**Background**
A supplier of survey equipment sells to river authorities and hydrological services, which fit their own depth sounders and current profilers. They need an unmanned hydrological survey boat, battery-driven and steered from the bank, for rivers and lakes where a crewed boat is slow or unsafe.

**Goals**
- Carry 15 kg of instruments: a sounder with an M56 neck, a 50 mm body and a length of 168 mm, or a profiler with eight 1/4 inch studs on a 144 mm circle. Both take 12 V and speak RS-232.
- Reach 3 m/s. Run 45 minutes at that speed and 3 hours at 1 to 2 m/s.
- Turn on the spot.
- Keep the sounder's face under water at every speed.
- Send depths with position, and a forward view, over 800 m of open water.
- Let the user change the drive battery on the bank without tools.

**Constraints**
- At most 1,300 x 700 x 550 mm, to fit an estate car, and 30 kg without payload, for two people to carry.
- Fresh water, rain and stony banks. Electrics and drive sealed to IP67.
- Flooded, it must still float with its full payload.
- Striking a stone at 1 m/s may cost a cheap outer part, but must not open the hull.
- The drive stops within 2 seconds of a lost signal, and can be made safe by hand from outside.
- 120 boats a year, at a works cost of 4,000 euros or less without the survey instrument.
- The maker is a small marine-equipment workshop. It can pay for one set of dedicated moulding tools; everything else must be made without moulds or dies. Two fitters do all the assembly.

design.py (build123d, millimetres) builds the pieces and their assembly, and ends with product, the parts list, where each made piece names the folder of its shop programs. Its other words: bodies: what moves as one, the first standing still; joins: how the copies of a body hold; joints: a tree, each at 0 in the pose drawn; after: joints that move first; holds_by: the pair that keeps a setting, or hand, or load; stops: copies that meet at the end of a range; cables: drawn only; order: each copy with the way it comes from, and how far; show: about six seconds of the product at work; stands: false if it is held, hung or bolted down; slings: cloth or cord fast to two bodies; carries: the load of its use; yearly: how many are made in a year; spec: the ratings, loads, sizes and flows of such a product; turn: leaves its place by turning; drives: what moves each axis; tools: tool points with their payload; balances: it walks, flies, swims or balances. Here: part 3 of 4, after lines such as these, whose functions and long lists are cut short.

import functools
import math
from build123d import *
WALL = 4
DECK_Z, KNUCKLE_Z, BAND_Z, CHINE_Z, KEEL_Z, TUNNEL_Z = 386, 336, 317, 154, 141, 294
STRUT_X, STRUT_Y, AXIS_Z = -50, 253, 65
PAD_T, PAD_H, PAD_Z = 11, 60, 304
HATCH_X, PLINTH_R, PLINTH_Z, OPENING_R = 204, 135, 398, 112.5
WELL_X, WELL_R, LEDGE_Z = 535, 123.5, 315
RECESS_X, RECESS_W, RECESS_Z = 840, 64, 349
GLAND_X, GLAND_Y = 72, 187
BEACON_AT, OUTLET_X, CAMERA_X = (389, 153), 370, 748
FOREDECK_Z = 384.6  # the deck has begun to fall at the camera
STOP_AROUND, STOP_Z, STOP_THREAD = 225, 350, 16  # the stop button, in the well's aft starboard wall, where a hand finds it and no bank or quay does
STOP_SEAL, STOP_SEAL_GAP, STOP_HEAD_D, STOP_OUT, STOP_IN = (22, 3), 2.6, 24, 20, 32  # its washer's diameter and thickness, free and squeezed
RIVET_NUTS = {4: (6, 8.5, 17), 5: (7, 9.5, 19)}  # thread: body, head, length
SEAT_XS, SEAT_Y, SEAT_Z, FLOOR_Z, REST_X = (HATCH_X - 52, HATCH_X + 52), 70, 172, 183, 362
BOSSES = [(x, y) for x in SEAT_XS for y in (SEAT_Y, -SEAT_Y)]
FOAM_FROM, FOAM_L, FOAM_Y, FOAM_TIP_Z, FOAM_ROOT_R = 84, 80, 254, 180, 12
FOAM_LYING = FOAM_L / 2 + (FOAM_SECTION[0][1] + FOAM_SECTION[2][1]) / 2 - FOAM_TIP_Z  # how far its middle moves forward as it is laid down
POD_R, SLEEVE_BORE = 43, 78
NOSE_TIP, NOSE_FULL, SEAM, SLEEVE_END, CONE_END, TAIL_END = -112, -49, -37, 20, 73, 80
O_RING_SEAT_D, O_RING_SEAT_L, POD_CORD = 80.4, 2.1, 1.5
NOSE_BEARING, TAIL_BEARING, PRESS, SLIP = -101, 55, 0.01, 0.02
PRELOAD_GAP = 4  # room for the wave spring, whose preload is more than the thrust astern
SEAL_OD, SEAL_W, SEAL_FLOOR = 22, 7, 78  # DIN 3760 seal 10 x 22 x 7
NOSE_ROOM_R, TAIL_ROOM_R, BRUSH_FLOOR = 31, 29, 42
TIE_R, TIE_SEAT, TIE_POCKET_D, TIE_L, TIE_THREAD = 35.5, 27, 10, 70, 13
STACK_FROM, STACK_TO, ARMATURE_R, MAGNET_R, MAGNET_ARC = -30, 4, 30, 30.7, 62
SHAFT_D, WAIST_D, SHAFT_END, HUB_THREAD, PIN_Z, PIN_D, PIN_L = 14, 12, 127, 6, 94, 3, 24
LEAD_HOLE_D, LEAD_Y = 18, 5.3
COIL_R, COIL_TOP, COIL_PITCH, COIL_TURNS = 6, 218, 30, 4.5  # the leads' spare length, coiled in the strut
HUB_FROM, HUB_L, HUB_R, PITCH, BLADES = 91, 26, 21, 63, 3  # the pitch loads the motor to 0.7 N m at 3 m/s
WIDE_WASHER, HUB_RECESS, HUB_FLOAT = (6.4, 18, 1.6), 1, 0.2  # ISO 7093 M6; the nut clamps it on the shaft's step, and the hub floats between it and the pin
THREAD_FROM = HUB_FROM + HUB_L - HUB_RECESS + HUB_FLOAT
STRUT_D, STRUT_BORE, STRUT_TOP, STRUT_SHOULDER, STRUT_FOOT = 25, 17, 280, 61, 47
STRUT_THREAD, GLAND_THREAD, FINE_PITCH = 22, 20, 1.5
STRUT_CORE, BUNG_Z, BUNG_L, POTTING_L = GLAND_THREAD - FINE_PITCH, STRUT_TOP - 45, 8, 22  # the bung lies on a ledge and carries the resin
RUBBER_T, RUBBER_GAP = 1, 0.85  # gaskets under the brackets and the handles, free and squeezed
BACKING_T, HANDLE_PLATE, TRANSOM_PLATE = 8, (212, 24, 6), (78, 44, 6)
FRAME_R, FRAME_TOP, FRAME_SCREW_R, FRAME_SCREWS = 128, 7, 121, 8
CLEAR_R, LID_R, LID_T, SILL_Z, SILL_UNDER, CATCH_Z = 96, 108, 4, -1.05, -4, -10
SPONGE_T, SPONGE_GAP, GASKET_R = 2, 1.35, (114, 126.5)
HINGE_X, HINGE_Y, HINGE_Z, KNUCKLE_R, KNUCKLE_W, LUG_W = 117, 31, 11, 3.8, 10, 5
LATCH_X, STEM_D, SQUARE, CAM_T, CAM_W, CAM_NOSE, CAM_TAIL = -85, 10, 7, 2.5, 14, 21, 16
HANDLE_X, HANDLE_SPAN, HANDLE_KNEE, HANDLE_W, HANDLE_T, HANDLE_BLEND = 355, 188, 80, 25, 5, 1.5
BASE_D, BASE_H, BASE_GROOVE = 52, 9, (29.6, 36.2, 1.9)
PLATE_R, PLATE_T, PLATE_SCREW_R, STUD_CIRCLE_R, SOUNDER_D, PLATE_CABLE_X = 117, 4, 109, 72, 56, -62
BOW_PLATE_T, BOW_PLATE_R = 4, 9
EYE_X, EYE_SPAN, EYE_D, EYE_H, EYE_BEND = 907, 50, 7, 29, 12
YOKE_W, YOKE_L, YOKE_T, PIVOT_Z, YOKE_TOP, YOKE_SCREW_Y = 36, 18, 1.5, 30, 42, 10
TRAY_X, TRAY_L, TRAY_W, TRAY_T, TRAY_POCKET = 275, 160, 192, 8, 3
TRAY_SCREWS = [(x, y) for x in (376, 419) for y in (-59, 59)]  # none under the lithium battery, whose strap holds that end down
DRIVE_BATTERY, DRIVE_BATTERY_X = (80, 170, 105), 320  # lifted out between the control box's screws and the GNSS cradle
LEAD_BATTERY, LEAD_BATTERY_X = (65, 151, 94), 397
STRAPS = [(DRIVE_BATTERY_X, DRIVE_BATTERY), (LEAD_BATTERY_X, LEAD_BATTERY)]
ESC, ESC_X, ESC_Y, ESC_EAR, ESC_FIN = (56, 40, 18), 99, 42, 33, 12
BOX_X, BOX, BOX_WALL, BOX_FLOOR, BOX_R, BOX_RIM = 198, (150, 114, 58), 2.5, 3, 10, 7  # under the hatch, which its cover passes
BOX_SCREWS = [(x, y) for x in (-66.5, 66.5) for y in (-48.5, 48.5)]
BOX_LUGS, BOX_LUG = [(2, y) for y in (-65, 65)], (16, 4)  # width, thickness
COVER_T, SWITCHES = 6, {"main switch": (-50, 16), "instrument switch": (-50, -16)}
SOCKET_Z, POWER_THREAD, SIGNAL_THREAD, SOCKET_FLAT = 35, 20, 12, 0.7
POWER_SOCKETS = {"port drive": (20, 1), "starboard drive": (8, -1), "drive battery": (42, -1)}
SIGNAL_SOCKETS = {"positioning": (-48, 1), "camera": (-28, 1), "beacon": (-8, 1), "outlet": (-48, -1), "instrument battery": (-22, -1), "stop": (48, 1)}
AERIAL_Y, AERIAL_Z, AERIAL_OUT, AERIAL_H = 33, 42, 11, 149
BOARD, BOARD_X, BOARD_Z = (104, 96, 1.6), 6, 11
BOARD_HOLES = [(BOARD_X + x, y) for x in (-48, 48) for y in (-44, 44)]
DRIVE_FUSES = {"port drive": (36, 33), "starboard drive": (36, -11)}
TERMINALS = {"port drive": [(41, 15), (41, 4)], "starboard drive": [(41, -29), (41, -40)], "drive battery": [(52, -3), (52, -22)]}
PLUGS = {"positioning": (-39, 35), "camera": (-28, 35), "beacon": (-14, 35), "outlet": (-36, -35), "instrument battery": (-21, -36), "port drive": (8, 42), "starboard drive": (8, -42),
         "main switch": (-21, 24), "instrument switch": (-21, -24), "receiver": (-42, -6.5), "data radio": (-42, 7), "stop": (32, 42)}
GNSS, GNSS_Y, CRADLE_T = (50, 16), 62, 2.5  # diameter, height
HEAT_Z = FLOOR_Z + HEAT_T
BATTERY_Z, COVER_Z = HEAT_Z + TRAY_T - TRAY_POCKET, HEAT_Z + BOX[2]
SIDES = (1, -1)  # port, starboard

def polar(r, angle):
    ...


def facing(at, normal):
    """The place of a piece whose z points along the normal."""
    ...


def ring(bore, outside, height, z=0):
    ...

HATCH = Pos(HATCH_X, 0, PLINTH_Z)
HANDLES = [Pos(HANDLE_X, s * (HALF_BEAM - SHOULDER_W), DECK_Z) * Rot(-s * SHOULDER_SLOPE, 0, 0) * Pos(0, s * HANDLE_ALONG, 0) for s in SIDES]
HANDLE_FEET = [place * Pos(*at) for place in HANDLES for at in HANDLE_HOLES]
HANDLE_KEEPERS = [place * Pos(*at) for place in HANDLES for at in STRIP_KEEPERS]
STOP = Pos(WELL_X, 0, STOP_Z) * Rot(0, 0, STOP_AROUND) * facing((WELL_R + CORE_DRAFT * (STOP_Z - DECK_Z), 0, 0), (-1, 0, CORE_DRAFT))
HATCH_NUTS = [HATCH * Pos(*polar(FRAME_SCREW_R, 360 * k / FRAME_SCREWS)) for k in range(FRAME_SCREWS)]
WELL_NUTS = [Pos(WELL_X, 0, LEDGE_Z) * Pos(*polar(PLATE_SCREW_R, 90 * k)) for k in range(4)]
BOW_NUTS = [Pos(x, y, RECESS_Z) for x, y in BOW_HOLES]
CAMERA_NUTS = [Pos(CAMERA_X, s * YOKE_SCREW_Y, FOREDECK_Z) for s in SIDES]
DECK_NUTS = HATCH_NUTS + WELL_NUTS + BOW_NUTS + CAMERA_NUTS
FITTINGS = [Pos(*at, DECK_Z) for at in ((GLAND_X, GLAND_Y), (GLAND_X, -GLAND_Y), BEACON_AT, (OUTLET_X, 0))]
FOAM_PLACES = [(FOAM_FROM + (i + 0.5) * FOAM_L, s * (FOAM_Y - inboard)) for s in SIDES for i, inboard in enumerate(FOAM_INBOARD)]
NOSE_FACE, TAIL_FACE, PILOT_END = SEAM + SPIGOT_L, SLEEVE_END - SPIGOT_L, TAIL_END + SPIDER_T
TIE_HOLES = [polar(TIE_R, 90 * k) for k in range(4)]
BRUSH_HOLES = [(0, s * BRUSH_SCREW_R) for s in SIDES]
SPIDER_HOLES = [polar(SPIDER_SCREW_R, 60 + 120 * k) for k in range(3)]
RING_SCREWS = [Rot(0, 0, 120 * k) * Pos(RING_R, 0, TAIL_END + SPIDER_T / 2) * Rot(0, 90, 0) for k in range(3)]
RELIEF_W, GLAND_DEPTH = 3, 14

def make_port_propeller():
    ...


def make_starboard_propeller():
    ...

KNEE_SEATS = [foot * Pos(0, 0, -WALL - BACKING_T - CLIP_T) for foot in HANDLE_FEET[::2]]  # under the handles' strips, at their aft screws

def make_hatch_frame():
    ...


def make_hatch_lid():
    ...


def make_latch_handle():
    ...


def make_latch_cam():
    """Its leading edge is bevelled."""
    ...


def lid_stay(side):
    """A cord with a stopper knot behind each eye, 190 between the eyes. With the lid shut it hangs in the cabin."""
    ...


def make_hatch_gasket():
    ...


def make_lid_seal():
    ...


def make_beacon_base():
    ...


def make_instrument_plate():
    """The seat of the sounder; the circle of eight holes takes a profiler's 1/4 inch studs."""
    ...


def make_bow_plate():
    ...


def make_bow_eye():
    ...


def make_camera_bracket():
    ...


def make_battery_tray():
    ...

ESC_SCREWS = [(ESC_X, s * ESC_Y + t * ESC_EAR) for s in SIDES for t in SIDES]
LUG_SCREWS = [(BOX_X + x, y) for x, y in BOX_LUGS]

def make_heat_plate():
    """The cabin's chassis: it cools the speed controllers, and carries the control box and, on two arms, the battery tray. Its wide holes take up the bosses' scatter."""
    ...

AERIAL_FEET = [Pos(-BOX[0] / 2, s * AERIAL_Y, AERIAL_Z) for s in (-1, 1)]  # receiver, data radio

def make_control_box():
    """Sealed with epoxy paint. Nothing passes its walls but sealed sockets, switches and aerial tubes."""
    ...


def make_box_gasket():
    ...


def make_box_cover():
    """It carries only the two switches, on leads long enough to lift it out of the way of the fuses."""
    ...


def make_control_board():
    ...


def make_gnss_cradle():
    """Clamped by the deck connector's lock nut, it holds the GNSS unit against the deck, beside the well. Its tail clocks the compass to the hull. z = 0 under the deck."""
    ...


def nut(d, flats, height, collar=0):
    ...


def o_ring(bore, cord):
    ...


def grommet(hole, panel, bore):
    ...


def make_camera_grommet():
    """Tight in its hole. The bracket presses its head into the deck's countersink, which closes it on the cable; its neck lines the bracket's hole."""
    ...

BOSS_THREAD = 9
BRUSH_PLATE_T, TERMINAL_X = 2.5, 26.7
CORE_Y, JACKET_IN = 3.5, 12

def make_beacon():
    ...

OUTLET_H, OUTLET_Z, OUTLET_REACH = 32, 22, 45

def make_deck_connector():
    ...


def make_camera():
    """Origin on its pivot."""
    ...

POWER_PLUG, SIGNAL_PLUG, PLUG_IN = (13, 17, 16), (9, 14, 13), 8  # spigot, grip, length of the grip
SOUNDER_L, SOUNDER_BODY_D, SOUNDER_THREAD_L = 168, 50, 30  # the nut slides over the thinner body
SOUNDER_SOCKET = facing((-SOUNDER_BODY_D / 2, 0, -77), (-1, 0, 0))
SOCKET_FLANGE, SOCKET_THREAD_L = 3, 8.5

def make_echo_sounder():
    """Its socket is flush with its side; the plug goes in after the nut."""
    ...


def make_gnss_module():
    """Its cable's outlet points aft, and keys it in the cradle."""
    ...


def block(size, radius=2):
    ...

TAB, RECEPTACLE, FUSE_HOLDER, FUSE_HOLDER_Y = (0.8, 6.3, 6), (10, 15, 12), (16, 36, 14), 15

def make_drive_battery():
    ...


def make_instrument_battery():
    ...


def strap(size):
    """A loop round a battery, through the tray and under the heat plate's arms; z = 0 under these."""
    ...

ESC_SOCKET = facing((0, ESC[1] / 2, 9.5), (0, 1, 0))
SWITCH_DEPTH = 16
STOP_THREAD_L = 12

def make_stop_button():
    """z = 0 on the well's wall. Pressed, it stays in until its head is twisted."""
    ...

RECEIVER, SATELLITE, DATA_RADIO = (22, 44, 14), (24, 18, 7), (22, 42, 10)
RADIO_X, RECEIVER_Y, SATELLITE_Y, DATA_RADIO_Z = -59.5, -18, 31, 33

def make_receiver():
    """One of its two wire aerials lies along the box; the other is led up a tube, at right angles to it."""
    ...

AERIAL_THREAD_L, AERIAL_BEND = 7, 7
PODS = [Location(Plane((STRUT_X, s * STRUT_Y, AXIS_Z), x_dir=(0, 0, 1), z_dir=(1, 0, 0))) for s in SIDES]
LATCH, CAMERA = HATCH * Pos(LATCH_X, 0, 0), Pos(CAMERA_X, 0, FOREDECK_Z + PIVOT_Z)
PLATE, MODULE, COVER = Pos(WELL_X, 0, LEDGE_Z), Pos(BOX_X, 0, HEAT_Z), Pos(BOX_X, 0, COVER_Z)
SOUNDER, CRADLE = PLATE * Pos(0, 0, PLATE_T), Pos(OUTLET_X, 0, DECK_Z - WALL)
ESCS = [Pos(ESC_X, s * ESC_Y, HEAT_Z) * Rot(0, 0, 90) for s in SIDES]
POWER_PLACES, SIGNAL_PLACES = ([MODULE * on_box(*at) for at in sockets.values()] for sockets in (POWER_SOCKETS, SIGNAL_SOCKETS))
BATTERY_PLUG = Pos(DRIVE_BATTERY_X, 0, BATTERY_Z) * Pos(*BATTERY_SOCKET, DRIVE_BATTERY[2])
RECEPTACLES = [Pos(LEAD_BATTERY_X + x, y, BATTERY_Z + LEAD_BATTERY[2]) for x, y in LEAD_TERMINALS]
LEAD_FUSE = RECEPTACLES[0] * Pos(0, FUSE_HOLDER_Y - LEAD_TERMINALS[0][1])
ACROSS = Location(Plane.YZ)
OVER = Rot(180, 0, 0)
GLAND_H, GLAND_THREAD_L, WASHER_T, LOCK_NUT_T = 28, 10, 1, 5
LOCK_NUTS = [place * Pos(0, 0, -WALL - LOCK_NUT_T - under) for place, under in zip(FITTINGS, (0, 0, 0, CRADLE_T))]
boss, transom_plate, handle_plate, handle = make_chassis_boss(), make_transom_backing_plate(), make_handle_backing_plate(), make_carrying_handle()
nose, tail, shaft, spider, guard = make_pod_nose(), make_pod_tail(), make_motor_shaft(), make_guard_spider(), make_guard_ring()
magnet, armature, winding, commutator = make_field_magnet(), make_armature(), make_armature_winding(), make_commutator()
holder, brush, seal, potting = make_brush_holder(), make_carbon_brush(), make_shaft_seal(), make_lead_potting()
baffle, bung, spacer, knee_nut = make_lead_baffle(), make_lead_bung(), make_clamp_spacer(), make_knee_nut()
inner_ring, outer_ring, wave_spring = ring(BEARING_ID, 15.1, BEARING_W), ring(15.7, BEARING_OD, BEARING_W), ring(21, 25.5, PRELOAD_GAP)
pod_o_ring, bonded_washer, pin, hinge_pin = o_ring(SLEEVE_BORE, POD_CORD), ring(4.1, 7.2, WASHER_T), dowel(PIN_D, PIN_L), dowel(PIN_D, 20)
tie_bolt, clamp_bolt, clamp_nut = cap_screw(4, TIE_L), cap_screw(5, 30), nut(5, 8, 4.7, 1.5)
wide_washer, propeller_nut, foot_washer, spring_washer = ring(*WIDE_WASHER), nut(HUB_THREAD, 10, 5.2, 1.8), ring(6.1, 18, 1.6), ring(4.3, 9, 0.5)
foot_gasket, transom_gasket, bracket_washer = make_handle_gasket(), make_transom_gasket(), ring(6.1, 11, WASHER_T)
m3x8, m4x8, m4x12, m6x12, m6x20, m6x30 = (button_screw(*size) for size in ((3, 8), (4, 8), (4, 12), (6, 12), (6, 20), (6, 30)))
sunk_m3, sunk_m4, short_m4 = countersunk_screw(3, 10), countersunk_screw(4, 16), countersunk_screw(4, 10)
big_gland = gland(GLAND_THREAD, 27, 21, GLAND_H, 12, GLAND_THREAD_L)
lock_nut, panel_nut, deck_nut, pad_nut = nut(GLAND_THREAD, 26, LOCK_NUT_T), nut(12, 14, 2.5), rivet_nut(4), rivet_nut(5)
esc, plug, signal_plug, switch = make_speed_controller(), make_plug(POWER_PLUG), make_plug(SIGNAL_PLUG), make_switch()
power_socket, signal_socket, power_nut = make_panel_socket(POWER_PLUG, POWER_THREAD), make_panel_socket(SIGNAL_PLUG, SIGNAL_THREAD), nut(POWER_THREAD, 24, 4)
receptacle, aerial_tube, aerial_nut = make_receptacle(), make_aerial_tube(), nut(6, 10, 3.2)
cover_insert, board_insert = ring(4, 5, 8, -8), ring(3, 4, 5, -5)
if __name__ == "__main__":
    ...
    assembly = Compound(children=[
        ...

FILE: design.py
        *[pod * Pos(0, 0, z) * pod_o_ring for pod in PODS for z in (SEAM + O_RING_SEAT_L / 2, SLEEVE_END - O_RING_SEAT_L / 2)],  # Pod O-ring
        *[pod * Pos(x, y, TIE_SEAT) * bonded_washer for pod in PODS for x, y in TIE_HOLES],  # Tie bolt seal
        *[pod * Pos(x, y, TIE_SEAT + WASHER_T) * tie_bolt for pod in PODS for x, y in TIE_HOLES],  # Tie bolt with thread lock
        *[pod * Rot(0, 0, 45 + 90 * k - MAGNET_ARC / 2) * magnet for pod in PODS for k in range(4)],  # Stator magnet
        *[pod * baffle for pod in PODS],  # Lead baffle
        *[pod * holder for pod in PODS],  # Brush holder
        *[pod * Rot(0, 0, 45 + 90 * k) * brush for pod in PODS for k in range(4)],  # Carbon brush
        *[pod * Pos(x, y, BRUSH_FLOOR - BRUSH_PLATE_T) * OVER * m3x8 for pod in PODS for x, y in BRUSH_HOLES],  # Brush holder screw with thread lock
        *[pod * Pos(0, 0, SEAL_FLOOR - k * SEAL_W) * seal for pod in PODS for k in (1, 2)],  # Shaft seal
        *[pod * Pos(0, 0, NOSE_BEARING - PRELOAD_GAP) * wave_spring for pod in PODS],  # Wave washer
        *[pod * Pos(0, 0, z) * outer_ring for pod in PODS for z in (NOSE_BEARING, TAIL_BEARING)],  # Bearing outer ring
        *[pod * Pos(0, 0, z) * inner_ring for pod in PODS for z in (NOSE_BEARING, TAIL_BEARING)],  # Bearing inner ring
        *[pod * shaft for pod in PODS],  # Motor shaft
        *[pod * armature for pod in PODS],  # Motor armature
        *[pod * winding for pod in PODS],  # Armature winding
        *[pod * commutator for pod in PODS],  # Commutator
        *[pod * Pos(-PIN_L / 2, 0, PIN_Z) * Rot(0, 90, 0) * pin for pod in PODS],  # Drive pin
        PODS[0] * Pos(0, 0, HUB_FROM) * make_port_propeller(),  # Port propeller-1
        PODS[1] * Pos(0, 0, HUB_FROM) * make_starboard_propeller(),  # Starboard propeller-1
        *[pod * Pos(0, 0, THREAD_FROM) * wide_washer for pod in PODS],  # Hub washer
        *[pod * Pos(0, 0, THREAD_FROM + WIDE_WASHER[2]) * propeller_nut for pod in PODS],  # Hub lock nut
        *[pod * Pos(0, 0, TAIL_END) * spider for pod in PODS],  # Guard spider
        *[pod * Pos(x, y, PILOT_END) * sunk_m4 for pod in PODS for x, y in SPIDER_HOLES],  # Spider screw with thread lock
        *[pod * guard for pod in PODS],  # Guard ring
        *[pod * place * sunk_m3 for pod in PODS for place in RING_SCREWS],  # Guard screw with thread lock
        # Hatch
        HATCH * make_hatch_gasket(),  # Hatch gasket-1
        HATCH * make_hatch_frame(),  # Hatch frame-1
        *[place * Pos(0, 0, FRAME_TOP) * sunk_m4 for place in HATCH_NUTS],  # Hatch screw
        HATCH * Pos(0, 0, SILL_Z) * make_lid_seal(),  # Lid seal-1
        HATCH * make_hatch_lid(),  # Hatch lid-1
        *[HATCH * facing((HINGE_X, s * (HINGE_Y - 10), HINGE_Z), (0, s, 0)) * hinge_pin for s in SIDES],  # Hinge pin
        HATCH * lid_stay(1),  # Port lid stay-1
        HATCH * lid_stay(-1),  # Starboard lid stay-1

        LATCH * Pos(0, 0, FRAME_TOP - 0.75) * o_ring(12, 2),  # Latch O-ring-1
        LATCH * make_latch_handle(),  # Latch handle-1
        LATCH * Pos(0, 0, CATCH_Z - CAM_T) * make_latch_cam(),  # Latch cam-1
        LATCH * Pos(0, 0, CATCH_Z - CAM_T - 0.8) * ring(4.3, 9, 0.8),  # Latch washer-1
        LATCH * Pos(0, 0, CATCH_Z - CAM_T - 0.8) * OVER * m4x8,  # Latch screw-1
        # Deck
        *[place * Pos(0, 0, RUBBER_GAP) * handle for place in HANDLES],  # Carrying handle
        *[place * Rot(0, 0, 180 * (k % 2)) * foot_gasket for k, place in enumerate(HANDLE_FEET)],  # Handle gasket
        *[place * Pos(0, 0, -WALL - BACKING_T) * handle_plate for place in HANDLES],  # Handle backing plate
        *[place * sunk_m3 for place in HANDLE_KEEPERS],  # Backing strip screw
        *[place * Pos(0, 0, RUBBER_GAP + HANDLE_T) * foot_washer for place in HANDLE_FEET],  # Handle screw seal
        *[place * Pos(0, 0, RUBBER_GAP + HANDLE_T + 1.6) * m6x20 for place in HANDLE_FEET[1::2]],  # Handle screw with thread sealant
        *[place * Pos(0, 0, RUBBER_GAP + HANDLE_T + 1.6) * m6x30 for place in HANDLE_FEET[::2]],  # Knee screw with thread sealant
        *[place * big_gland for place in FITTINGS[:2]],  # Deck gland
        FITTINGS[2] * Pos(0, 0, BASE_GROOVE[2] / 2) * o_ring(30, 2.5),  # Beacon O-ring-1
        FITTINGS[2] * make_beacon_base(),  # Beacon base-1
        FITTINGS[2] * Pos(0, 0, BASE_H) * make_beacon(),  # Beacon-1
        FITTINGS[3] * make_deck_connector(),  # Deck connector-1
        CRADLE * make_gnss_cradle(),  # GNSS cradle-1
        CRADLE * Pos(0, GNSS_Y, 0) * make_gnss_module(),  # GNSS module-1
        *[place * lock_nut for place in LOCK_NUTS],  # Deck lock nut
        Pos(CAMERA_X, 0, FOREDECK_Z) * make_camera_grommet(),  # Camera grommet-1
        Pos(CAMERA_X, 0, FOREDECK_Z) * make_camera_bracket(),  # Camera bracket-1
        *[place * Pos(0, 0, YOKE_T) * m4x12 for place in CAMERA_NUTS],  # Camera bracket screw
        CAMERA * make_camera(),  # Camera-1
        *[CAMERA * facing((0, s * YOKE_W / 2, 0), (0, s, 0)) * spring_washer for s in SIDES],  # Camera spring washer
        *[CAMERA * facing((0, s * (YOKE_W / 2 + 0.5), 0), (0, s, 0)) * m4x8 for s in SIDES],  # Camera clamp screw
        Pos(EYE_X, 0, RECESS_Z) * make_bow_plate(),  # Bow plate-1
        Pos(EYE_X, 0, RECESS_Z) * make_bow_eye(),  # Bow eye-1
        *[place * Pos(0, 0, BOW_PLATE_T) * sunk_m4 for place in BOW_NUTS],  # Bow plate screw
        # Well
        STOP * ring(STOP_THREAD, *STOP_SEAL),  # Stop button seal-1
        STOP * make_stop_button(),  # Stop button-1
        STOP * Pos(0, 0, -WALL) * OVER * nut(STOP_THREAD, 19, 3),  # Stop button nut-1
        PLATE * make_instrument_plate(),  # Instrument plate-1
        *[place * Pos(0, 0, PLATE_T) * sunk_m4 for place in WELL_NUTS],  # Instrument plate screw
        PLATE * Pos(PLATE_CABLE_X, 0, PLATE_T) * grommet(16, PLATE_T, 10),  # Plate grommet-1
        SOUNDER * make_echo_sounder(),  # Echo sounder-1
        SOUNDER * SOUNDER_SOCKET * signal_plug,  # Sounder plug-1
        PLATE * Pos(0, 0, -10) * nut(SOUNDER_D, 68, 10),  # Sounder nut-1
        # Batteries
        Pos(TRAY_X, 0, HEAT_Z) * make_battery_tray(),  # Battery tray-1
        *[Pos(x, y, BATTERY_Z) * short_m4 for x, y in TRAY_SCREWS],  # Tray screw
        Pos(DRIVE_BATTERY_X, 0, BATTERY_Z) * make_drive_battery(),  # Drive battery-1
        Pos(LEAD_BATTERY_X, 0, BATTERY_Z) * make_instrument_battery(),  # Instrument battery-1
        Pos(STRAPS[0][0], 0, FLOOR_Z) * strap(DRIVE_BATTERY),  # Long strap-1
        Pos(STRAPS[1][0], 0, FLOOR_Z) * strap(LEAD_BATTERY),  # Short strap-1
        BATTERY_PLUG * plug,  # Battery plug-1
        *[place * receptacle for place in RECEPTACLES],  # Battery receptacle
        LEAD_FUSE * block(FUSE_HOLDER),  # Battery fuse-1
        # Chassis
        Pos(0, 0, FLOOR_Z) * make_heat_plate(),  # Heat plate-1
        *[Pos(x, y, HEAT_Z) * wide_washer for x, y in BOSSES],  # Heat plate washer
        *[Pos(x, y, HEAT_Z + WIDE_WASHER[2]) * m6x12 for x, y in BOSSES],  # Heat plate screw
        *[place * esc for place in ESCS],  # Speed controller
        *[Pos(x, y, HEAT_Z + 3) * m4x8 for x, y in ESC_SCREWS],  # Controller screw with thread lock
        *[place * ESC_SOCKET * plug for place in ESCS],  # Motor plug
        # Control box
        MODULE * make_control_box(),  # Control box-1
        *[Pos(x, y, HEAT_Z + BOX_LUG[1]) * m4x8 for x, y in LUG_SCREWS],  # Box screw
        *[place * power_socket for place in POWER_PLACES],  # Power socket
        *[place * Pos(0, 0, -BOX_WALL) * OVER * power_nut for place in POWER_PLACES],  # Power socket nut
        *[place * Pos(0, 0, SOCKET_FLANGE) * plug for place in POWER_PLACES],  # Power plug
        *[place * signal_socket for place in SIGNAL_PLACES],  # Signal socket
        *[place * Pos(0, 0, -BOX_WALL) * OVER * panel_nut for place in SIGNAL_PLACES],  # Signal socket nut
        *[place * Pos(0, 0, SOCKET_FLANGE) * signal_plug for place in SIGNAL_PLACES],  # Signal plug
        *[MODULE * foot * aerial_tube for foot in AERIAL_FEET],  # Aerial tube
        *[MODULE * foot * Pos(BOX_WALL, 0, 0) * ACROSS * aerial_nut for foot in AERIAL_FEET],  # Aerial nut
        *[MODULE * Pos(x, y, BOARD_Z) * board_insert for x, y in BOARD_HOLES],  # Board insert
        *[COVER * Pos(x, y, -SPONGE_GAP) * cover_insert for x, y in BOX_SCREWS],  # Cover insert
        MODULE * Pos(0, 0, BOARD_Z) * make_control_board(),  # Control board-1
        *[MODULE * Pos(x, y, BOARD_Z + BOARD[2]) * m3x8 for x, y in BOARD_HOLES],  # Board screw
        MODULE * Pos(RADIO_X, RECEIVER_Y, BOX_FLOOR) * make_receiver(),  # Receiver-1
        MODULE * Pos(RADIO_X, SATELLITE_Y, BOX_FLOOR) * block(SATELLITE),  # Satellite receiver-1
        MODULE * Pos(BOX_WALL - BOX[0] / 2, 0, DATA_RADIO_Z) * Rot(0, 90, 0) * block(DATA_RADIO),  # Data radio-1
        COVER * Pos(0, 0, -SPONGE_GAP) * make_box_gasket(),  # Box gasket-1
        COVER * make_box_cover(),  # Box cover-1
        *[COVER * Pos(x, y, COVER_T) * m4x12 for x, y in BOX_SCREWS],  # Cover screw
        COVER * Pos(*SWITCHES["main switch"]) * switch,  # Main switch-1
        COVER * Pos(*SWITCHES["instrument switch"]) * switch,  # Instrument switch-1
        *[COVER * Pos(x, y, COVER_T) * panel_nut for x, y in SWITCHES.values()],  # Switch nut
    ])


# ================================================================ Wiring
UP, DOWN, FORE, AFT, PORT, STARBOARD = (0, 0, 1), (0, 0, -1), (1, 0, 0), (-1, 0, 0), (0, 1, 0), (0, -1, 0)
POD_BODIES, ROTOR_BODIES = ("port pod", "starboard pod"), ("port propeller", "starboard propeller")
BOARD_TOP, PLUG_Z, SOCKET_INSIDE = BOARD_Z + BOARD[2], HEAT_Z + SOCKET_Z, BOX[1] / 2 - SOCKET_THREAD_L


def cable(d, finish, *points):
    """Points are (place, direction) on the hull, or (body, place, direction)."""
    return {"d": d, "finish": finish, "through": [[p[0] if len(p) == 3 else "hull", list(p[-2]), list(p[-1])] for p in points]}


def from_plug(name, reach, dx=0):
    """Out of a plug on the box's side, and up in a bend of that reach."""
    (x, s), size = (POWER_SOCKETS[name], POWER_PLUG) if name in POWER_SOCKETS else (SIGNAL_SOCKETS[name], SIGNAL_PLUG)
    y = BOX[1] / 2 + SOCKET_FLANGE + size[2]
    return [((BOX_X + x + dx, s * y, PLUG_Z), (0, s, 0)), ((BOX_X + x + dx, s * (y + reach), PLUG_Z + reach), UP)]


def motor_cables(k):
    """The cores are coiled in the strut with 85 to spare, so that the tail draws off far enough for pliers to reach the brush holder's tabs."""
    s, pod = SIDES[k], POD_BODIES[k]
    at = lambda x, y, z, way: (pod, (STRUT_X + x, s * STRUT_Y + y, AXIS_Z + z), way)
    jacket, plugged, socket_z = BUNG_Z + BUNG_L + POTTING_L - JACKET_IN, ESC_X - ESC[1] / 2 - POWER_PLUG[2], HEAT_Z + ESC_SOCKET.position.Z
    rise, angles = COIL_PITCH / 360, range(0, round(360 * COIL_TURNS) + 1, 45)
    coil = lambda t: [at(*polar(-t * COIL_R, a), COIL_TOP - rise * a, (*polar(-t * COIL_R, a + 90), -math.degrees(rise))) for a in angles]
    leads = [cable(3, colour, at(0, t * CORE_Y, jacket, DOWN), at(0, t * CORE_Y, BUNG_Z, DOWN), *coil(t), at(0, t * LEAD_Y, STRUT_SHOULDER + 2, DOWN),
                   at(4.2, t * LEAD_Y, POD_R - 1, DOWN), at(8.4, t * LEAD_Y, 32.8, (0.65, 0, -0.76)), at(TAIL_FACE + 6, t * LEAD_Y, TERMINAL_X, FORE), at(BRUSH_FLOOR - 9, t * LEAD_Y, TERMINAL_X, FORE))
             for t, colour in zip(SIDES, ("red plastic", "black plastic"))]
    return leads + [cable(12, "#f0601a plastic", at(0, 0, jacket, UP), at(0, 0, STRUT_TOP + GLAND_H + 24, UP),
                          ((-1, s * 245, 455), (0.85, -0.35 * s, 0.39)), ((44, s * 218, 467), (0.78, -0.62 * s, -0.05)), ((GLAND_X, s * GLAND_Y, 418), DOWN), ((GLAND_X, s * GLAND_Y, 372), DOWN),
                          ((GLAND_X - 12, s * (GLAND_Y - 38), 332), (-0.3, -s, 0)), ((plugged - 37, s * (ESC_Y + 14), 280), (0, -0.4 * s, -1)), ((plugged - 37, s * ESC_Y, socket_z + 37), DOWN),
                          ((plugged, s * ESC_Y, socket_z), FORE))]


def controller_cable(name):
    """Supply and signal in one jacket."""
    (plug, way), top = from_plug(name, 0)[0], HEAT_Z + ESC[2] + ESC_FIN
    s = way[1]
    return cable(9, "black rubber", ((ESC_X, s * ESC_Y, top), UP), ((ESC_X + 8, s * (ESC_Y + 29), top + 30), (0.4, s, 0)), ((ESC_X + 48, s * 106, top + 20), (1, 0, -0.3)),
                 ((plug[0] - 29, s * 106, PLUG_Z), FORE), (plug, (0, -s, 0)))


def battery_cables():
    plug, fuse, (plus, minus) = BATTERY_PLUG.position, LEAD_FUSE.position, (place.position for place in RECEPTACLES)
    start = from_plug("drive battery", 34)
    (x, y, _), top = start[1][0], plug.Z + POWER_PLUG[2]
    red, black = ([*from_plug("instrument battery", 14, dx), ((BOX_X - 22 + dx, -95, 290), (0, -0.3, 1)), ((240, -140 - dx, 316), FORE), ((340, -140 - dx, 316), FORE)] for dx in (-2, 2))
    z, entry = fuse.Z + FUSE_HOLDER[2] / 2, plus.Y - RECEPTACLE[1] / 2
    return [
        cable(11, "black rubber", *start, ((x, y, top), UP), (((x + plug.X) / 2, (y + plug.Y) / 2, top + 37), (plug.X - x, plug.Y - y, 0)), ((plug.X, plug.Y, top), DOWN)),
        cable(3, "red plastic", *red, ((fuse.X, -90, z + 8), (0, 1, -0.25)), ((fuse.X, fuse.Y - FUSE_HOLDER[1] / 2, z), PORT)),
        cable(3, "red plastic", ((fuse.X, fuse.Y + FUSE_HOLDER[1] / 2, z), PORT), ((plus.X, entry, z), PORT)),
        cable(3, "black plastic", *black, ((minus.X, -90, z + 8), (0, 1, -0.25)), ((minus.X, entry, z), PORT)),
    ]


def deck_cables():
    stop, behind = (STOP * Pos(0, 0, -STOP_IN)).position, -Plane(STOP).z_dir
    stem, outlet, sounder = DECK_Z - 13, (CRADLE * Pos(-GNSS[0] / 2 - 7, GNSS_Y, 5 - GNSS[1])).position, (SOUNDER * SOUNDER_SOCKET * Pos(0, 0, SIGNAL_PLUG[2])).position
    return [
        cable(4, "black plastic", *from_plug("beacon", 14), ((BOX_X - 8, 95, 300), (0, 0.3, 1)), ((250, BEACON_AT[1], 352), FORE),
              ((BEACON_AT[0] - 20, BEACON_AT[1], 352), FORE), ((*BEACON_AT, stem), UP), ((*BEACON_AT, DECK_Z - 1), UP)),
        cable(3, "black plastic", *from_plug("camera", 14), ((BOX_X - 28, 95, 290), (0, 0.3, 1)), ((240, 145, 325), FORE), ((WELL_X, 145, 345), FORE),
              ((690, 45, 352), (1, -1, 0)), ((CAMERA_X - 16, 0, 358), FORE), ((CAMERA_X, 0, 374), UP), ((CAMERA_X, 0, FOREDECK_Z + 3), UP), ("camera", (CAMERA_X, 0, FOREDECK_Z + PIVOT_Z - 9), UP)),
        cable(4, "grey plastic", *from_plug("positioning", 14), ((BOX_X - 48, 95, 320), (0, 0.3, 1)), ((220, 118, outlet.Z - 4), FORE), ((290, 85, outlet.Z), (1, -0.7, 0)), (tuple(outlet), FORE)),
        cable(6, "grey plastic", *from_plug("outlet", 19), ((BOX_X - 48, -99, 295), (0, -0.3, 1)), ((220, -135, 356), FORE), ((OUTLET_X - 45, -135, 356), FORE),
              ((OUTLET_X, -90, 353), PORT), ((OUTLET_X, -20, 353), PORT), ((OUTLET_X, 0, stem), UP)),
        cable(4, "black plastic", *from_plug("stop", 14), ((BOX_X + 48, 95, 290), (0, 0.3, 1)), ((300, 112, 335), FORE), ((360, 112, 335), FORE), ((395, 75, 335), STARBOARD),
              ((392, -80, 340), STARBOARD), ((400, -112, stop.Z - 3), (1, -1, 0.1)), (tuple(stop), tuple(-behind))),
        cable(10, "black rubber", ((OUTLET_X + OUTLET_REACH, 0, DECK_Z + OUTLET_Z), FORE), ((OUTLET_X + OUTLET_REACH + 14, 0, DECK_Z + OUTLET_Z), FORE), ((469, 0, 372), (0.12, 0, -1)),
              ((WELL_X + PLATE_CABLE_X, 0, LEDGE_Z + 10), DOWN), ((WELL_X + PLATE_CABLE_X, 0, LEDGE_Z - 8), DOWN), ((sounder.X - 31, 0, sounder.Z + 31), DOWN), (tuple(sounder), FORE)),
    ]


def box_cables():
    """The white leads are jacketed, with a core for each pin of their plug."""
    at = lambda x, y, z, way: ((BOX_X + x, y, HEAT_Z + z), way)
    on_board = lambda x, y: at(x, y, BOARD_TOP, UP)
    on_socket = lambda x, s, dx=0, dz=0: at(x + dx, s * SOCKET_INSIDE, SOCKET_Z + dz, (0, s, 0))
    cables = [cable(2 if name == "stop" else 4, "white plastic", on_board(*PLUGS[name]), on_socket(*place)) for name, place in SIGNAL_SOCKETS.items()]
    for name in DRIVE_FUSES:
        x, s = POWER_SOCKETS[name]
        cables.append(cable(2, "white plastic", on_board(*PLUGS[name]), on_socket(x, s, -4, -5)))
        for (u, v), dx, colour in zip(TERMINALS[name], (2.2 * s, -2.2 * s), ("red plastic", "black plastic")):
            cables.append(cable(3.6, colour, on_board(u, v), at(u, v, SOCKET_Z - 11, UP), at(u - 12, v + 3 * s * (abs(v) < 35) - 4 * s * (abs(v) > 35), SOCKET_Z + 1, (-1, 0, 0)), on_socket(x, s, dx, 1)))
    for (u, v), dx, colour in zip(TERMINALS["drive battery"], (-2.6, 2.6), ("red plastic", "black plastic")):
        cables.append(cable(4.6, colour, on_board(u, v), at(u, v, SOCKET_Z - 14, UP), on_socket(*POWER_SOCKETS["drive battery"], dx)))
    # Service loops: the cover lifts 120 with its switches
    for name, (x, y) in SWITCHES.items():
        (u, v), z = PLUGS[name], BOX[2] - SWITCH_DEPTH + 2
        for t in SIDES:
            out, back = v + math.copysign(6, v) * (t * v > 0), y + 2.5 * t - math.copysign(10, v) * (t * v < 0)
            cables.append(cable(2, "red plastic", on_board(u - 2 * t, v), at(u - 2 * t, v, z - 9, UP), at(u + 10, out, z + 2 + t, FORE), at(14, out, z + 2 + t, FORE),
                                at(24, (out + back) / 2, z + 2 + t, (0, back - out, 0)), at(14, back, z + 2 + t, AFT), at(x + 1.5, y + 2.5 * t, z, AFT)))
    wall, low, radio = BOX_WALL - BOX[0] / 2, BOX_FLOOR, BOX_WALL - BOX[0] / 2 + DATA_RADIO[2]
    up_tube = lambda s: [at(wall + 5, s * AERIAL_Y, AERIAL_Z, AFT), at(AERIAL_BEND - AERIAL_OUT - BOX[0] / 2, s * AERIAL_Y, AERIAL_Z, AFT),
                         at(-AERIAL_OUT - BOX[0] / 2, s * AERIAL_Y, AERIAL_Z + AERIAL_BEND, UP), at(-AERIAL_OUT - BOX[0] / 2, s * AERIAL_Y, AERIAL_Z + AERIAL_H - 2, UP)]
    (rx, ry), (dx, dy) = PLUGS["receiver"], PLUGS["data radio"]
    return cables + [
        cable(1.2, "grey plastic", at(RADIO_X, -AERIAL_Y, low + RECEIVER[2], UP), at(RADIO_X, -AERIAL_Y, AERIAL_Z - 7, UP), *up_tube(-1)),
        cable(1.2, "grey plastic", at(radio, 16, DATA_RADIO_Z, FORE), at(radio + 6, 25, DATA_RADIO_Z + 4, (0, 1, 0.4)), *up_tube(1)),
        cable(3.5, "white plastic", on_board(rx, ry), at(rx - 7, ry - 4, BOARD_TOP + 15, (-1, -0.5, 0)), at(RADIO_X + 3, ry - 8, low + RECEIVER[2], DOWN)),
        cable(2, "white plastic", at(RADIO_X - 4, RECEIVER_Y + RECEIVER[1] / 2, low + 4, PORT), at(RADIO_X - 4, SATELLITE_Y - SATELLITE[1] / 2, low + 4, PORT)),
        cable(3.5, "white plastic", on_board(dx, dy), at(dx - 10, dy - 2, DATA_RADIO_Z, AFT), at(radio, dy - 2, DATA_RADIO_Z, AFT)),
    ]


# ================================================================ Bodies, joins and order of assembly
POD_PIECES = {"Strut": 1, "Strut socket": 1, "Lead bung": 1, "Lead potting": 1, "Lead baffle": 1, "Strut gland": 1, "Motor sleeve": 1, "Pod nose": 1, "Pod tail": 1, "Pod O-ring": 2, "Tie bolt seal": 4,
              "Tie bolt with thread lock": 4, "Stator magnet": 4, "Brush holder": 1, "Carbon brush": 4, "Brush holder screw with thread lock": 2, "Shaft seal": 2, "Wave washer": 1,
              "Bearing outer ring": 2, "Guard spider": 1, "Spider screw with thread lock": 3, "Guard ring": 1, "Guard screw with thread lock": 3}
ROTOR_PIECES = {"Bearing inner ring": 2, "Motor shaft": 1, "Motor armature": 1, "Armature winding": 1, "Commutator": 1, "Drive pin": 1, "Hub washer": 1, "Hub lock nut": 1}
MOUNT_PIECES = {"Transom bracket": 1, "Transom backing plate": 1, "Transom gasket": 1, "Bracket screw seal": 4, "Bracket screw with thread sealant": 4, "Clamp bolt": 2, "Clamp lock nut": 2,
                "Clamp spacer": 2, "Knee nut": 1, "Backing plate screw": 2}
PROPELLERS, KNEES, STAYS = ([f"{side} {name}-1" for side in ("Port", "Starboard")] for name in ("propeller", "knee", "lid stay"))


def copies(name, count, first=1):
    return [f"{name}-{first + i}" for i in range(count)]


def of_side(k):
    """Each piece's copies on the port (0) or the starboard (1) drive."""
    return {name: copies(name, count, k * count + 1) for name, count in (POD_PIECES | ROTOR_PIECES | MOUNT_PIECES).items()}


def put(names, way=None, travel=40):
    step = {"put": [names] if isinstance(names, str) else names}
    return step | {"from": list(way), "travel": travel} if way else step


def normal(place):
    return tuple(round(v, 6) for v in Plane(place).z_dir)


def through_hatch(name, at, *first):
    """In through the hatch: the first moves free it from its place."""
    x, y = (at[i] + sum(move[i] for move in first) for i in (0, 1))
    moves = [*first, (HATCH_X - x, 0, 0), (0, -y, 0), (0, 0, 260)]
    return {"put": [name], "path": [list(move) for move in moves if any(abs(v) > 1e-6 for v in move)]}


def drive_joins(k):
    c = of_side(k)
    sleeve, shaft = c["Motor sleeve"][0], c["Motor shaft"][0]
    return [[c["Strut socket"][0], sleeve, "weld"],  # TIG, all round
            [c["Strut"][0], c["Strut socket"][0], "glue"],  # an anaerobic compound seals and locks seat and thread
            *[[magnet, sleeve, "glue"] for magnet in c["Stator magnet"]], [c["Lead potting"][0], c["Strut"][0], "glue"],
            *[[seal, c["Pod tail"][0], "press"] for seal in c["Shaft seal"]], [c["Bearing outer ring"][1], c["Pod tail"][0], "press"],
            [c["Bearing inner ring"][0], shaft, "press"], [c["Motor armature"][0], shaft, "press"], [c["Commutator"][0], shaft, "press"],
            [KNEES[k], c["Transom backing plate"][0], "weld"],  # TIG, a 5 mm fillet on each side
            [c["Knee nut"][0], KNEES[k], "clamp"]]


def drive_steps(k):
    c, s, side = of_side(k), SIDES[k], ("port", "starboard")[k]
    bearings = [list(pair) for pair in zip(c["Bearing outer ring"], c["Bearing inner ring"])]
    return [
        {"group": f"{side} nose", "steps": [put(c["Pod nose"]), put(c["Wave washer"], FORE, 90), put(c["Pod O-ring"][0], FORE, 15)]},
        {"group": f"{side} tail", "steps": [put(c["Pod tail"]), *[put(seal, AFT, 80) for seal in c["Shaft seal"]], put(bearings[1], AFT, 60), put(c["Brush holder"] + c["Carbon brush"], AFT),
                                            put(c["Brush holder screw with thread lock"], AFT), put(c["Pod O-ring"][1], AFT, 15)]},
        {"group": f"{side} rotor", "steps": [put(c["Motor shaft"]), put(c["Motor armature"] + c["Armature winding"] + c["Commutator"], FORE, 180), put(bearings[0], AFT, 20)]},
        {"group": f"{side} drive", "steps": [
            put(c["Motor sleeve"]), put(c["Strut socket"], UP), put(c["Strut"], UP), put(c["Stator magnet"], FORE, 60), put(c["Lead baffle"], FORE, 45),
            # The leads go on the tail's tabs, are drawn back into the strut as it closes, and are potted then
            put(f"@{side} tail", FORE), put(c["Lead bung"], UP, 60), {"put": c["Lead potting"], "in_place": "poured"}, put(f"@{side} rotor", AFT, 180), put(f"@{side} nose", AFT, 80),
            put(c["Tie bolt seal"], FORE, 70), put(c["Tie bolt with thread lock"], FORE, 140), put(c["Guard spider"], FORE, 60), put(c["Spider screw with thread lock"], FORE, 60),
            put(c["Drive pin"], UP, 90), put(PROPELLERS[k], FORE, 50), put(c["Hub washer"], FORE), put(c["Hub lock nut"], FORE), put(c["Guard ring"], FORE, 60),
            *[put(screw, normal(PODS[k] * place), 20) for screw, place in zip(c["Guard screw with thread lock"], RING_SCREWS)],
            put(c["Transom bracket"], UP, 80), put(c["Strut gland"], UP, 20), put(c["Clamp spacer"], AFT, 20), put(c["Clamp bolt"], (0, s, 0)), put(c["Clamp lock nut"], (0, -s, 0), 15)]},
        {"group": f"{side} knee", "steps": [put(c["Transom backing plate"]), put(KNEES[k], FORE), put(c["Knee nut"], normal(KNEE_SEATS[k] * Rot(90 * s, 0, 0)), 30)]},
        # The knee goes through the hatch on a slant, crosses the tunnel, and is swung into its pad
        {"put": [f"@{side} knee"], "turn": {"at": [0, s * 203, PAD_Z], "axis": [0, -0.11, -s], "angle": 65}, "path": [[24, -s * 18, 14], [141, -s * 161, 54], [0, 0, 130]]},
        put(c["Backing plate screw"], AFT), put(c["Transom gasket"], AFT), put(f"@{side} drive", AFT, 150), put(c["Bracket screw seal"], AFT, 50), put(c["Bracket screw with thread sealant"], AFT, 50),
    ]


def sideways(name, sockets, travel, way=1):
    """One step for each socket's piece, from outside the box or from inside."""
    return [put(f"{name}-{i + 1}", (0, way * s, 0), travel) for i, (_, s) in enumerate(sockets.values())]


CHASSIS = [
    {"group": "chassis", "steps": [put("Heat plate-1"), put(copies("Speed controller", 2), UP), put(copies("Controller screw with thread lock", 4), UP),
                                   put("Battery tray-1", UP), put(copies("Tray screw", len(TRAY_SCREWS)), UP),
                                   # The straps are threaded on the bench and stay in; only their fastenings are opened in the boat
                                   {"put": ["Short strap-1", "Long strap-1"], "in_place": "threaded"}]},
    {"put": ["@chassis"], "turn": {"at": [TRAY_X + TRAY_L, 0, HEAT_Z + TRAY_T], "axis": [0, 1, 0], "angle": 45}, "path": [[-215, 0, 215], [0, 0, 60]]},
    put(copies("Heat plate washer", len(BOSSES)), UP, 260), put(copies("Heat plate screw", len(BOSSES)), UP, 260),
    *[through_hatch(f"Motor plug-{k + 1}", (ESC_X - ESC[1] / 2 - 20, s * ESC_Y), (-12, 0, 0), (0, 0, 50)) for k, s in enumerate(SIDES)],
]
CONTROL_BOX = [
    {"group": "cover", "steps": [put("Box cover-1"), put(["Main switch-1", "Instrument switch-1"], DOWN), put(copies("Switch nut", 2), UP)]},
    {"group": "control box", "steps": [
        put("Control box-1"), put(copies("Board insert", 4) + copies("Cover insert", 4), UP, 60),
        *sideways("Power socket", POWER_SOCKETS, 20), *sideways("Power socket nut", POWER_SOCKETS, 15, -1),
        *sideways("Signal socket", SIGNAL_SOCKETS, 20), *sideways("Signal socket nut", SIGNAL_SOCKETS, 15, -1), put(copies("Aerial tube", 2), AFT, 20), put(copies("Aerial nut", 2), FORE, 15),
        put("Control board-1", UP, 60), put(copies("Board screw", 4), UP, 60),
        *[{"put": [name], "path": [[0, 0, rise], [ahead, 0, 0], [0, 0, 60]]} for name, rise, ahead in (("Receiver-1", 18, 3.5), ("Satellite receiver-1", 24, 4.5), ("Data radio-1", 2, 6))],
        put("Box gasket-1", UP), put("@cover", UP), put(copies("Cover screw", 4), UP)]},
    put("@control box", UP, 260), put(copies("Box screw", len(BOX_LUGS)), UP, 260),
    *[{"put": [f"{name}-{i + 1}"], "path": [[0, 12 * s, 0], [0, 0, 70], [0, -50 * s, 0], [0, 0, 160]]}
      for name, sockets in (("Power plug", POWER_SOCKETS), ("Signal plug", SIGNAL_SOCKETS)) for i, (_, s) in enumerate(sockets.values())],
]
BOW_NUT_COPIES = copies("Deck rivet nut", len(BOW_NUTS), len(HATCH_NUTS + WELL_NUTS) + 1)
ORDER = [
    put("Hull-1"), put(copies("Chassis boss", len(BOSSES)), UP, 260), put(BOW_NUT_COPIES, UP, 100),
    # Each foam block passes over the tunnel lying down, and is stood up in the outer body
    *[{"put": [f"Foam block-{i + 1}"], "turn": {"at": [x + FOAM_L / 2, y, FOAM_TIP_Z], "axis": [0, 1, 0], "angle": 90},
       "path": [[0, 0, TUNNEL_Z - 26 - FOAM_TIP_Z], [0, -0.2 * y, 32], [HATCH_X - x - FOAM_LYING, 0, 0], [0, -0.8 * y, 0], [0, 0, 150]]} for i, (x, y) in enumerate(FOAM_PLACES)],
    {"put": ["Bow foam-1"], "in_place": "poured"},
    *drive_steps(0), *drive_steps(1), *CHASSIS,
    put([name for name in copies("Deck rivet nut", len(DECK_NUTS)) if name not in BOW_NUT_COPIES], UP, 100), put(copies("Pad rivet nut", 4), AFT),
    *[put(name, normal(STOP)) for name in ("Stop button seal-1", "Stop button-1")],
    through_hatch("Stop button nut-1", tuple(STOP.position), tuple(-STOP_IN * v for v in normal(STOP))),
    *[through_hatch(f"Handle backing plate-{i + 1}", tuple(place.position), (35, 0, 0), (0, 0, -22), (0, -s * 70, 0)) for i, (place, s) in enumerate(zip(HANDLES, SIDES))],
    *[put(names, normal(place)) for k, place in enumerate(HANDLES) for names in
      (copies("Backing strip screw", 2, 2 * k + 1), copies("Handle gasket", 2, 2 * k + 1), f"Carrying handle-{k + 1}", copies("Handle screw seal", 2, 2 * k + 1), [f"{name} screw with thread sealant-{k + 1}" for name in ("Handle", "Knee")])],
    put(copies("Deck gland", 2), UP), put("Beacon O-ring-1", UP), put("Beacon base-1", UP), put("Beacon-1", UP), put("Deck connector-1", UP),
    {"group": "positioning", "steps": [put("GNSS cradle-1"), put("GNSS module-1", UP)]}, through_hatch("@positioning", (OUTLET_X, GNSS_Y / 2), (0, 0, -20)),
    *[through_hatch(f"Deck lock nut-{i + 1}", tuple(place.position), (0, 0, -20)) for i, place in enumerate(FITTINGS)],
    put("Camera grommet-1", UP), put("Camera bracket-1", UP), put(copies("Camera bracket screw", 2), UP, 70), put("Camera-1", UP),
    *[put(f"{name}-{k + 1}", (0, s, 0), 20) for k, s in enumerate(SIDES) for name in ("Camera spring washer", "Camera clamp screw")],

    {"group": "bow eye", "steps": [put("Bow plate-1"), put("Bow eye-1", UP)]}, put("@bow eye", UP, 60), put(copies("Bow plate screw", 3), UP, 60),
    *CONTROL_BOX,
    put("Hatch gasket-1", UP), put("Hatch frame-1", UP), put(copies("Hatch screw", FRAME_SCREWS), UP), put("Lid seal-1", UP),
    through_hatch("Instrument battery-1", (LEAD_BATTERY_X, 0), (0, 0, 6), (DRIVE_BATTERY_X - LEAD_BATTERY_X, 0, 0), (0, 0, 58)),
    *[through_hatch(name, tuple(place.position), (0, 0, 8)) for name, place in zip(["Battery receptacle-2", "Battery receptacle-1", "Battery fuse-1"], [*RECEPTACLES[::-1], LEAD_FUSE])],
    through_hatch("Drive battery-1", (DRIVE_BATTERY_X, 0), (0, 0, 64)), through_hatch("Battery plug-1", tuple(BATTERY_PLUG.position), (0, 0, 35)),
    {"group": "lid", "steps": [put("Hatch lid-1"), put("Latch O-ring-1", UP), put("Latch handle-1", UP), put("Latch cam-1", DOWN), put("Latch washer-1", DOWN), put("Latch screw-1", DOWN)]},
    {"put": ["@lid"], "turn": {"at": [HATCH_X - CLEAR_R, 0, PLINTH_Z + CATCH_Z], "axis": [0, -1, 0], "angle": 4}, "path": [[12, 0, 0.8], [0, 0, 40]]},
    put("Hinge pin-1", PORT, 30), put("Hinge pin-2", STARBOARD, 30), {"put": STAYS, "in_place": "tied"},
    {"group": "instrument", "steps": [put("Instrument plate-1"), put("Echo sounder-1", UP, 190), put("Sounder nut-1", DOWN, 190), put("Sounder plug-1", AFT, 15), put("Plate grommet-1", UP)]},
    put("@instrument", UP, 260), put(copies("Instrument plate screw", 4), UP, 110),
]


def made(folder, material, finish, **more):
    return {"folder": folder, "material": material, "finish": finish, **more}


def bought(name, material="stainless steel 316", finish="stainless steel", **more):
    return {"bought": name, "material": material, "finish": finish, **more}


def thread(male, d, pitch, start, end):
    """Along z between two heights, or between two points."""
    return {"male": male, "d": d, "pitch": pitch, "from": list(start) if isinstance(start, tuple) else [0, 0, start], "to": list(end) if isinstance(end, tuple) else [0, 0, end]}


BLACK, YELLOW, NICKEL, ALUMINIUM, SHEET, STAINLESS = "#151515 paint", "#ffe600 plastic", "chrome", "aluminium 6061-T6", "aluminium 5052-H32", "stainless steel 316"
NYLON, ANODISED = "#1e1e1e plastic", "#151515 anodised"
MOTOR = "permanent-magnet DC motor kit 24 V 260 W 3500 rpm 0.7 N m, with ferrite Y30 magnets and suppression capacitors"
BIG_GLAND = bought("cable gland M20 x 1.5 with O-ring, IP68, nickel-plated brass", "brass", NICKEL, grams=45, threads=[thread(True, GLAND_THREAD, FINE_PITCH, 0, -GLAND_THREAD_L)])
SWITCH = bought("sealed toggle switch 30 V 10 A", "PA6", NICKEL, grams=18, threads=[thread(True, 12, 0.75, 0, COVER_T + 5)])
PANEL_NUT = bought("panel nut M12 x 0.75", "brass", NICKEL, threads=[thread(False, 12, 0.75, 0, 2.5)])
SMALL_PLUG = bought("sealed coded cable plug, 6 poles of 5 A, IP68", "PA6", NYLON, grams=6)
STAY = bought("braided polyester cord 3 mm, 2 kN", "polyester cord", "black fabric", grams=2, flexible=True)
WIDE_M6 = bought("wide washer ISO 7093 M6, 6.4 x 18 x 1.6")
BLACK_A4 = "blackened steel"

product = {
    "name": "Unmanned hydrological survey boat",
    "yearly": 120,
    "pieces": {
        "Hull": made("hull", "HDPE", YELLOW),  # UV-stabilised powder
        "Foam block": made("foam_block", "foam", "white foam"),  # closed-cell polyethylene
        "Battery tray": made("battery_tray", "HDPE", "white plastic"),
        "Transom bracket": made("transom_bracket", ALUMINIUM, ANODISED),
        "Transom backing plate": made("transom_backing_plate", STAINLESS, "stainless steel"),
        "Port knee": made("port_knee", STAINLESS, "stainless steel"),
        "Starboard knee": made("starboard_knee", STAINLESS, "stainless steel"),
        "Clamp spacer": made("clamp_spacer", ALUMINIUM, ANODISED),
        "Strut": made("strut", ALUMINIUM, ANODISED,
                      threads=[thread(True, STRUT_THREAD, FINE_PITCH, STRUT_FOOT, STRUT_SHOULDER - RELIEF_W), thread(False, GLAND_THREAD, FINE_PITCH, STRUT_TOP, STRUT_TOP - GLAND_DEPTH)]),
        "Strut socket": made("strut_socket", "mild steel S235", BLACK, threads=[thread(False, STRUT_THREAD, FINE_PITCH, STRUT_SHOULDER, POD_R)]),
        "Motor sleeve": made("motor_sleeve", "mild steel S235", BLACK),
        "Pod nose": made("pod_nose", ALUMINIUM, BLACK),
        "Pod tail": made("pod_tail", ALUMINIUM, BLACK),
        "Lead baffle": made("lead_baffle", "PA12", "white plastic"),
        "Motor shaft": made("motor_shaft", STAINLESS, "stainless steel"),
        "Guard spider": made("guard_spider", SHEET, ANODISED),
        "Guard ring": made("guard_ring", ALUMINIUM, BLACK),
        "Port propeller": made("port_propeller", "PA12", NYLON),
        "Starboard propeller": made("starboard_propeller", "PA12", NYLON),
        "Hatch frame": made("hatch_frame", "PA12", NYLON),
        "Hatch lid": made("hatch_lid", "PA12", NYLON),
        "Latch handle": made("latch_handle", ALUMINIUM, ANODISED),
        "Latch cam": made("latch_cam", STAINLESS, "stainless steel"),
        "Hatch gasket": made("hatch_gasket", "foam", "black foam"),  # closed-cell EPDM sponge, as are the next two
        "Lid seal": made("lid_seal", "foam", "black foam"),
        "Box gasket": made("box_gasket", "foam", "black foam"),
        "Carrying handle": made("carrying_handle", "PA12", NYLON),
        "Handle backing plate": made("handle_backing_plate", SHEET, "aluminium"),
        "Handle gasket": made("handle_gasket", "rubber EPDM", "black rubber"),
        "Transom gasket": made("transom_gasket", "rubber EPDM", "black rubber"),
        "Beacon base": made("beacon_base", "HDPE", YELLOW),
        "Instrument plate": made("instrument_plate", SHEET, "#2f6b14 paint"),
        "Bow plate": made("bow_plate", STAINLESS, "stainless steel"),
        "Bow eye": made("bow_eye", STAINLESS, "stainless steel"),
        "Camera bracket": made("camera_bracket", STAINLESS, "#3c3c3c paint"),
        "Heat plate": made("heat_plate", SHEET, "aluminium"),
        "Control box": made("control_box", "PA12", "grey paint"),
        "Box cover": made("box_cover", "PC", "clear"),
        "Control board": made("control_board", "FR4", "green plastic"),
        "GNSS cradle": made("gnss_cradle", "PA12", "white plastic"),
        # Motor
        "Stator magnet": bought(MOTOR, "ferrite", "dark grey plastic", grams=51),
        "Motor armature": bought(MOTOR, "steel", "steel", grams=375),
        "Armature winding": bought(MOTOR, "copper", "copper", grams=300),
        "Commutator": bought(MOTOR, "copper", "copper", grams=30),
        "Brush holder": bought(MOTOR, "bakelite", "#6b4a25 plastic", grams=22),
        "Carbon brush": bought(MOTOR, "graphite", "dark grey plastic", grams=2),
        "Bearing inner ring": {"bought": "BEARING 6000 2RS"},
        "Bearing outer ring": {"bought": "BEARING 6000 2RS"},
        "Wave washer": bought("wave spring washer 21 x 25.5 of six turns, free height 6, 170 N at 4", "stainless spring steel 301", grams=3),
        "Shaft seal": bought("radial shaft lip seal DIN 3760 A 10 x 22 x 7 NBR with a stainless spring", "rubber NBR", "black rubber", grams=3),  # the pair is packed with waterproof grease
        "Pod O-ring": {"bought": "ORING 78x1.5", "material": "rubber NBR"},
        "Lead bung": bought("rubber stopper 19 x 8 with two 3 mm holes", "rubber EPDM", "black rubber"),
        "Lead potting": bought("polyurethane potting resin", "resin", NYLON, grams=6),
        # Fittings
        "Strut gland": BIG_GLAND,
        "Deck gland": BIG_GLAND,
        "Deck lock nut": bought("gland lock nut M20 x 1.5", "brass", NICKEL, threads=[thread(False, GLAND_THREAD, FINE_PITCH, 0, LOCK_NUT_T)]),
        "Chassis boss": bought("spin-weld boss 28 x 11, polyethylene, with a blind stainless insert M6", "HDPE", "white plastic", grams=8,
                               threads=[thread(False, 6, 1, FLOOR_Z - SEAT_Z, FLOOR_Z - SEAT_Z - BOSS_THREAD)]),
        "Deck rivet nut": bought("closed-end knurled countersunk rivet nut M4 with a seal under its head, stainless", threads=[thread(False, 4, 0.7, 0, 2 - RIVET_NUTS[4][2])]),
        "Pad rivet nut": bought("closed-end knurled countersunk rivet nut M5 with a seal under its head, stainless", threads=[thread(False, 5, 0.8, 0, 2 - RIVET_NUTS[5][2])]),
        "Camera grommet": bought("conical sealing grommet for a 3 mm cable", "rubber EPDM", "black rubber"),
        "Plate grommet": bought("split grommet for a 10 mm cable", "rubber EPDM", "black rubber"),
        "Beacon O-ring": {"bought": "ORING 30x2.5", "material": "rubber EPDM"},
        "Latch O-ring": {"bought": "ORING 12x2", "material": "rubber EPDM"},  # 50 Shore A
        "Bow foam": bought("two-part closed-cell polyurethane flotation foam, 32 kg/m3", "foam", "#e8d9a8 foam", grams=545),
        "Port lid stay": STAY,
        "Starboard lid stay": STAY,
        "Long strap": bought("hook-and-loop strap 20 x 700", "webbing", "black fabric", grams=14, flexible=True),
        "Short strap": bought("hook-and-loop strap 20 x 650", "webbing", "black fabric", grams=13, flexible=True),
        # Electrics
        "Drive battery": bought("lithium-ion battery 25.2 V 24 Ah, sealed, with protection board, thermistor and lifting loop", "PVC", "#2358b8 plastic", grams=2800),
        "Instrument battery": bought("sealed lead-acid battery 12 V 7 Ah", "ABS", "dark grey plastic", grams=2050),
        "Battery plug": bought("sealed keyed power plug, 2 poles, 60 A", "PA6", NYLON, grams=16),
        "Battery receptacle": bought("flag receptacle 6.3 x 0.8 in a gel-filled sealing boot, IP67", "PA6", "#2358b8 plastic", grams=3),
        "Battery fuse": bought("sealed in-line holder with mini blade fuse 7.5 A", "PA6", NYLON, grams=12),
        "Motor plug": bought("sealed keyed power plug, 2 poles, 40 A", "PA6", NYLON, grams=12),
        "Power plug": bought("sealed coded cable plug, 2 poles of 60 A and 2 for signals, IP67", "PA6", NYLON, grams=16),
        "Power socket": bought("sealed coded panel socket M20 x 1, 2 poles of 60 A and 2 for signals, IP67, with O-ring", "PA6", NYLON, grams=12, threads=[thread(True, POWER_THREAD, 1, 0, -SOCKET_THREAD_L)]),
        "Power socket nut": bought("panel nut M20 x 1", "PA6", NYLON, threads=[thread(False, POWER_THREAD, 1, 0, 4)]),
        "Signal plug": SMALL_PLUG,
        "Sounder plug": SMALL_PLUG,
        "Signal socket": bought("sealed coded panel socket M12 x 0.75, 6 poles of 5 A, IP68, with O-ring", "PA6", NYLON, grams=4, threads=[thread(True, SIGNAL_THREAD, 0.75, 0, -SOCKET_THREAD_L)]),
        "Signal socket nut": PANEL_NUT,
        "Speed controller": bought("potted reversing speed controller for brushed motors, 36 V 40 A, IP67", "aluminium", ANODISED, grams=85),
        "Main switch": SWITCH,
        "Instrument switch": SWITCH,
        "Switch nut": PANEL_NUT,
        "Stop button": bought("latching mushroom stop button M16, twist to release, normally closed, 30 V 2 A, IP67, with a potted lead", "PA6", "#d80016 plastic", grams=18,
                              threads=[thread(True, STOP_THREAD, 1, 0, -STOP_THREAD_L)]),
        "Stop button seal": bought("sealing washer 16 x 22 x 3", "rubber EPDM", "black rubber"),
        "Stop button nut": bought("panel nut M16 x 1", "PA6", NYLON, threads=[thread(False, STOP_THREAD, 1, 0, 3)]),
        "Receiver": bought("six-channel 2.4 GHz receiver 5 V 0.3 W with failsafe, 3.3 V pulses", "ABS", "white plastic", grams=12),
        "Satellite receiver": bought("2.4 GHz satellite receiver 5 V 0.1 W", "ABS", "light grey plastic", grams=4),
        "Data radio": bought("telemetry and video radio module 5 V 0.6 W, 3.3 V serial port, 2 km", "ABS", NYLON, grams=18),
        "Aerial tube": bought("closed aerial tube, right-angle M6 foot with O-ring", "PA6", "white plastic", grams=4, threads=[thread(True, 6, 1, 0, (AERIAL_THREAD_L, 0, 0))]),
        "GNSS module": bought("GNSS module with patch aerial, compass and tilt sensor, 3.3 V serial port, 5 V 0.3 W, IP67", "ABS", NYLON, grams=35),
        "Beacon": bought("red LED beacon 24 V 2 W, IP67, M20 stud with gasket", "PC", "#d80016 plastic", grams=60, threads=[thread(True, GLAND_THREAD, FINE_PITCH, -4, -BASE_H - 13)]),
        "Deck connector": bought("right-angle deck connector, 6 poles, 12 V 5 A, IP68, with O-ring", "brass", "#4a4a4a paint", grams=90, threads=[thread(True, GLAND_THREAD, FINE_PITCH, 0, -13)]),
        "Camera": bought("waterproof video camera with hood, 12 V 1 W, IP68", "aluminium", "#3c3c3c paint", grams=65,
                         threads=[thread(False, 4, 0.7, (0, s * (YOKE_W / 2 - YOKE_T), 0), (0, s * (YOKE_W / 2 - YOKE_T - 8), 0)) for s in SIDES]),
        "Echo sounder": bought("single-beam echo sounder 200 kHz with NMEA 0183 output on RS-232, 12 V 2 W, IP68, M56 neck", "PVC", "white plastic", grams=480,
                               threads=[thread(True, SOUNDER_D, 2, -2, -SOUNDER_THREAD_L)]),
        "Sounder nut": bought("plastic hull nut M56 x 2", "PA6", "white plastic", threads=[thread(False, SOUNDER_D, 2, 0, 10)]),
        # Fasteners, all stainless A4
        "Bracket screw with thread sealant": bought("ISO7380 M6x20", finish=BLACK_A4),
        "Handle screw with thread sealant": bought("ISO7380 M6x20", finish=BLACK_A4),
        "Knee screw with thread sealant": bought("ISO7380 M6x30", finish=BLACK_A4),
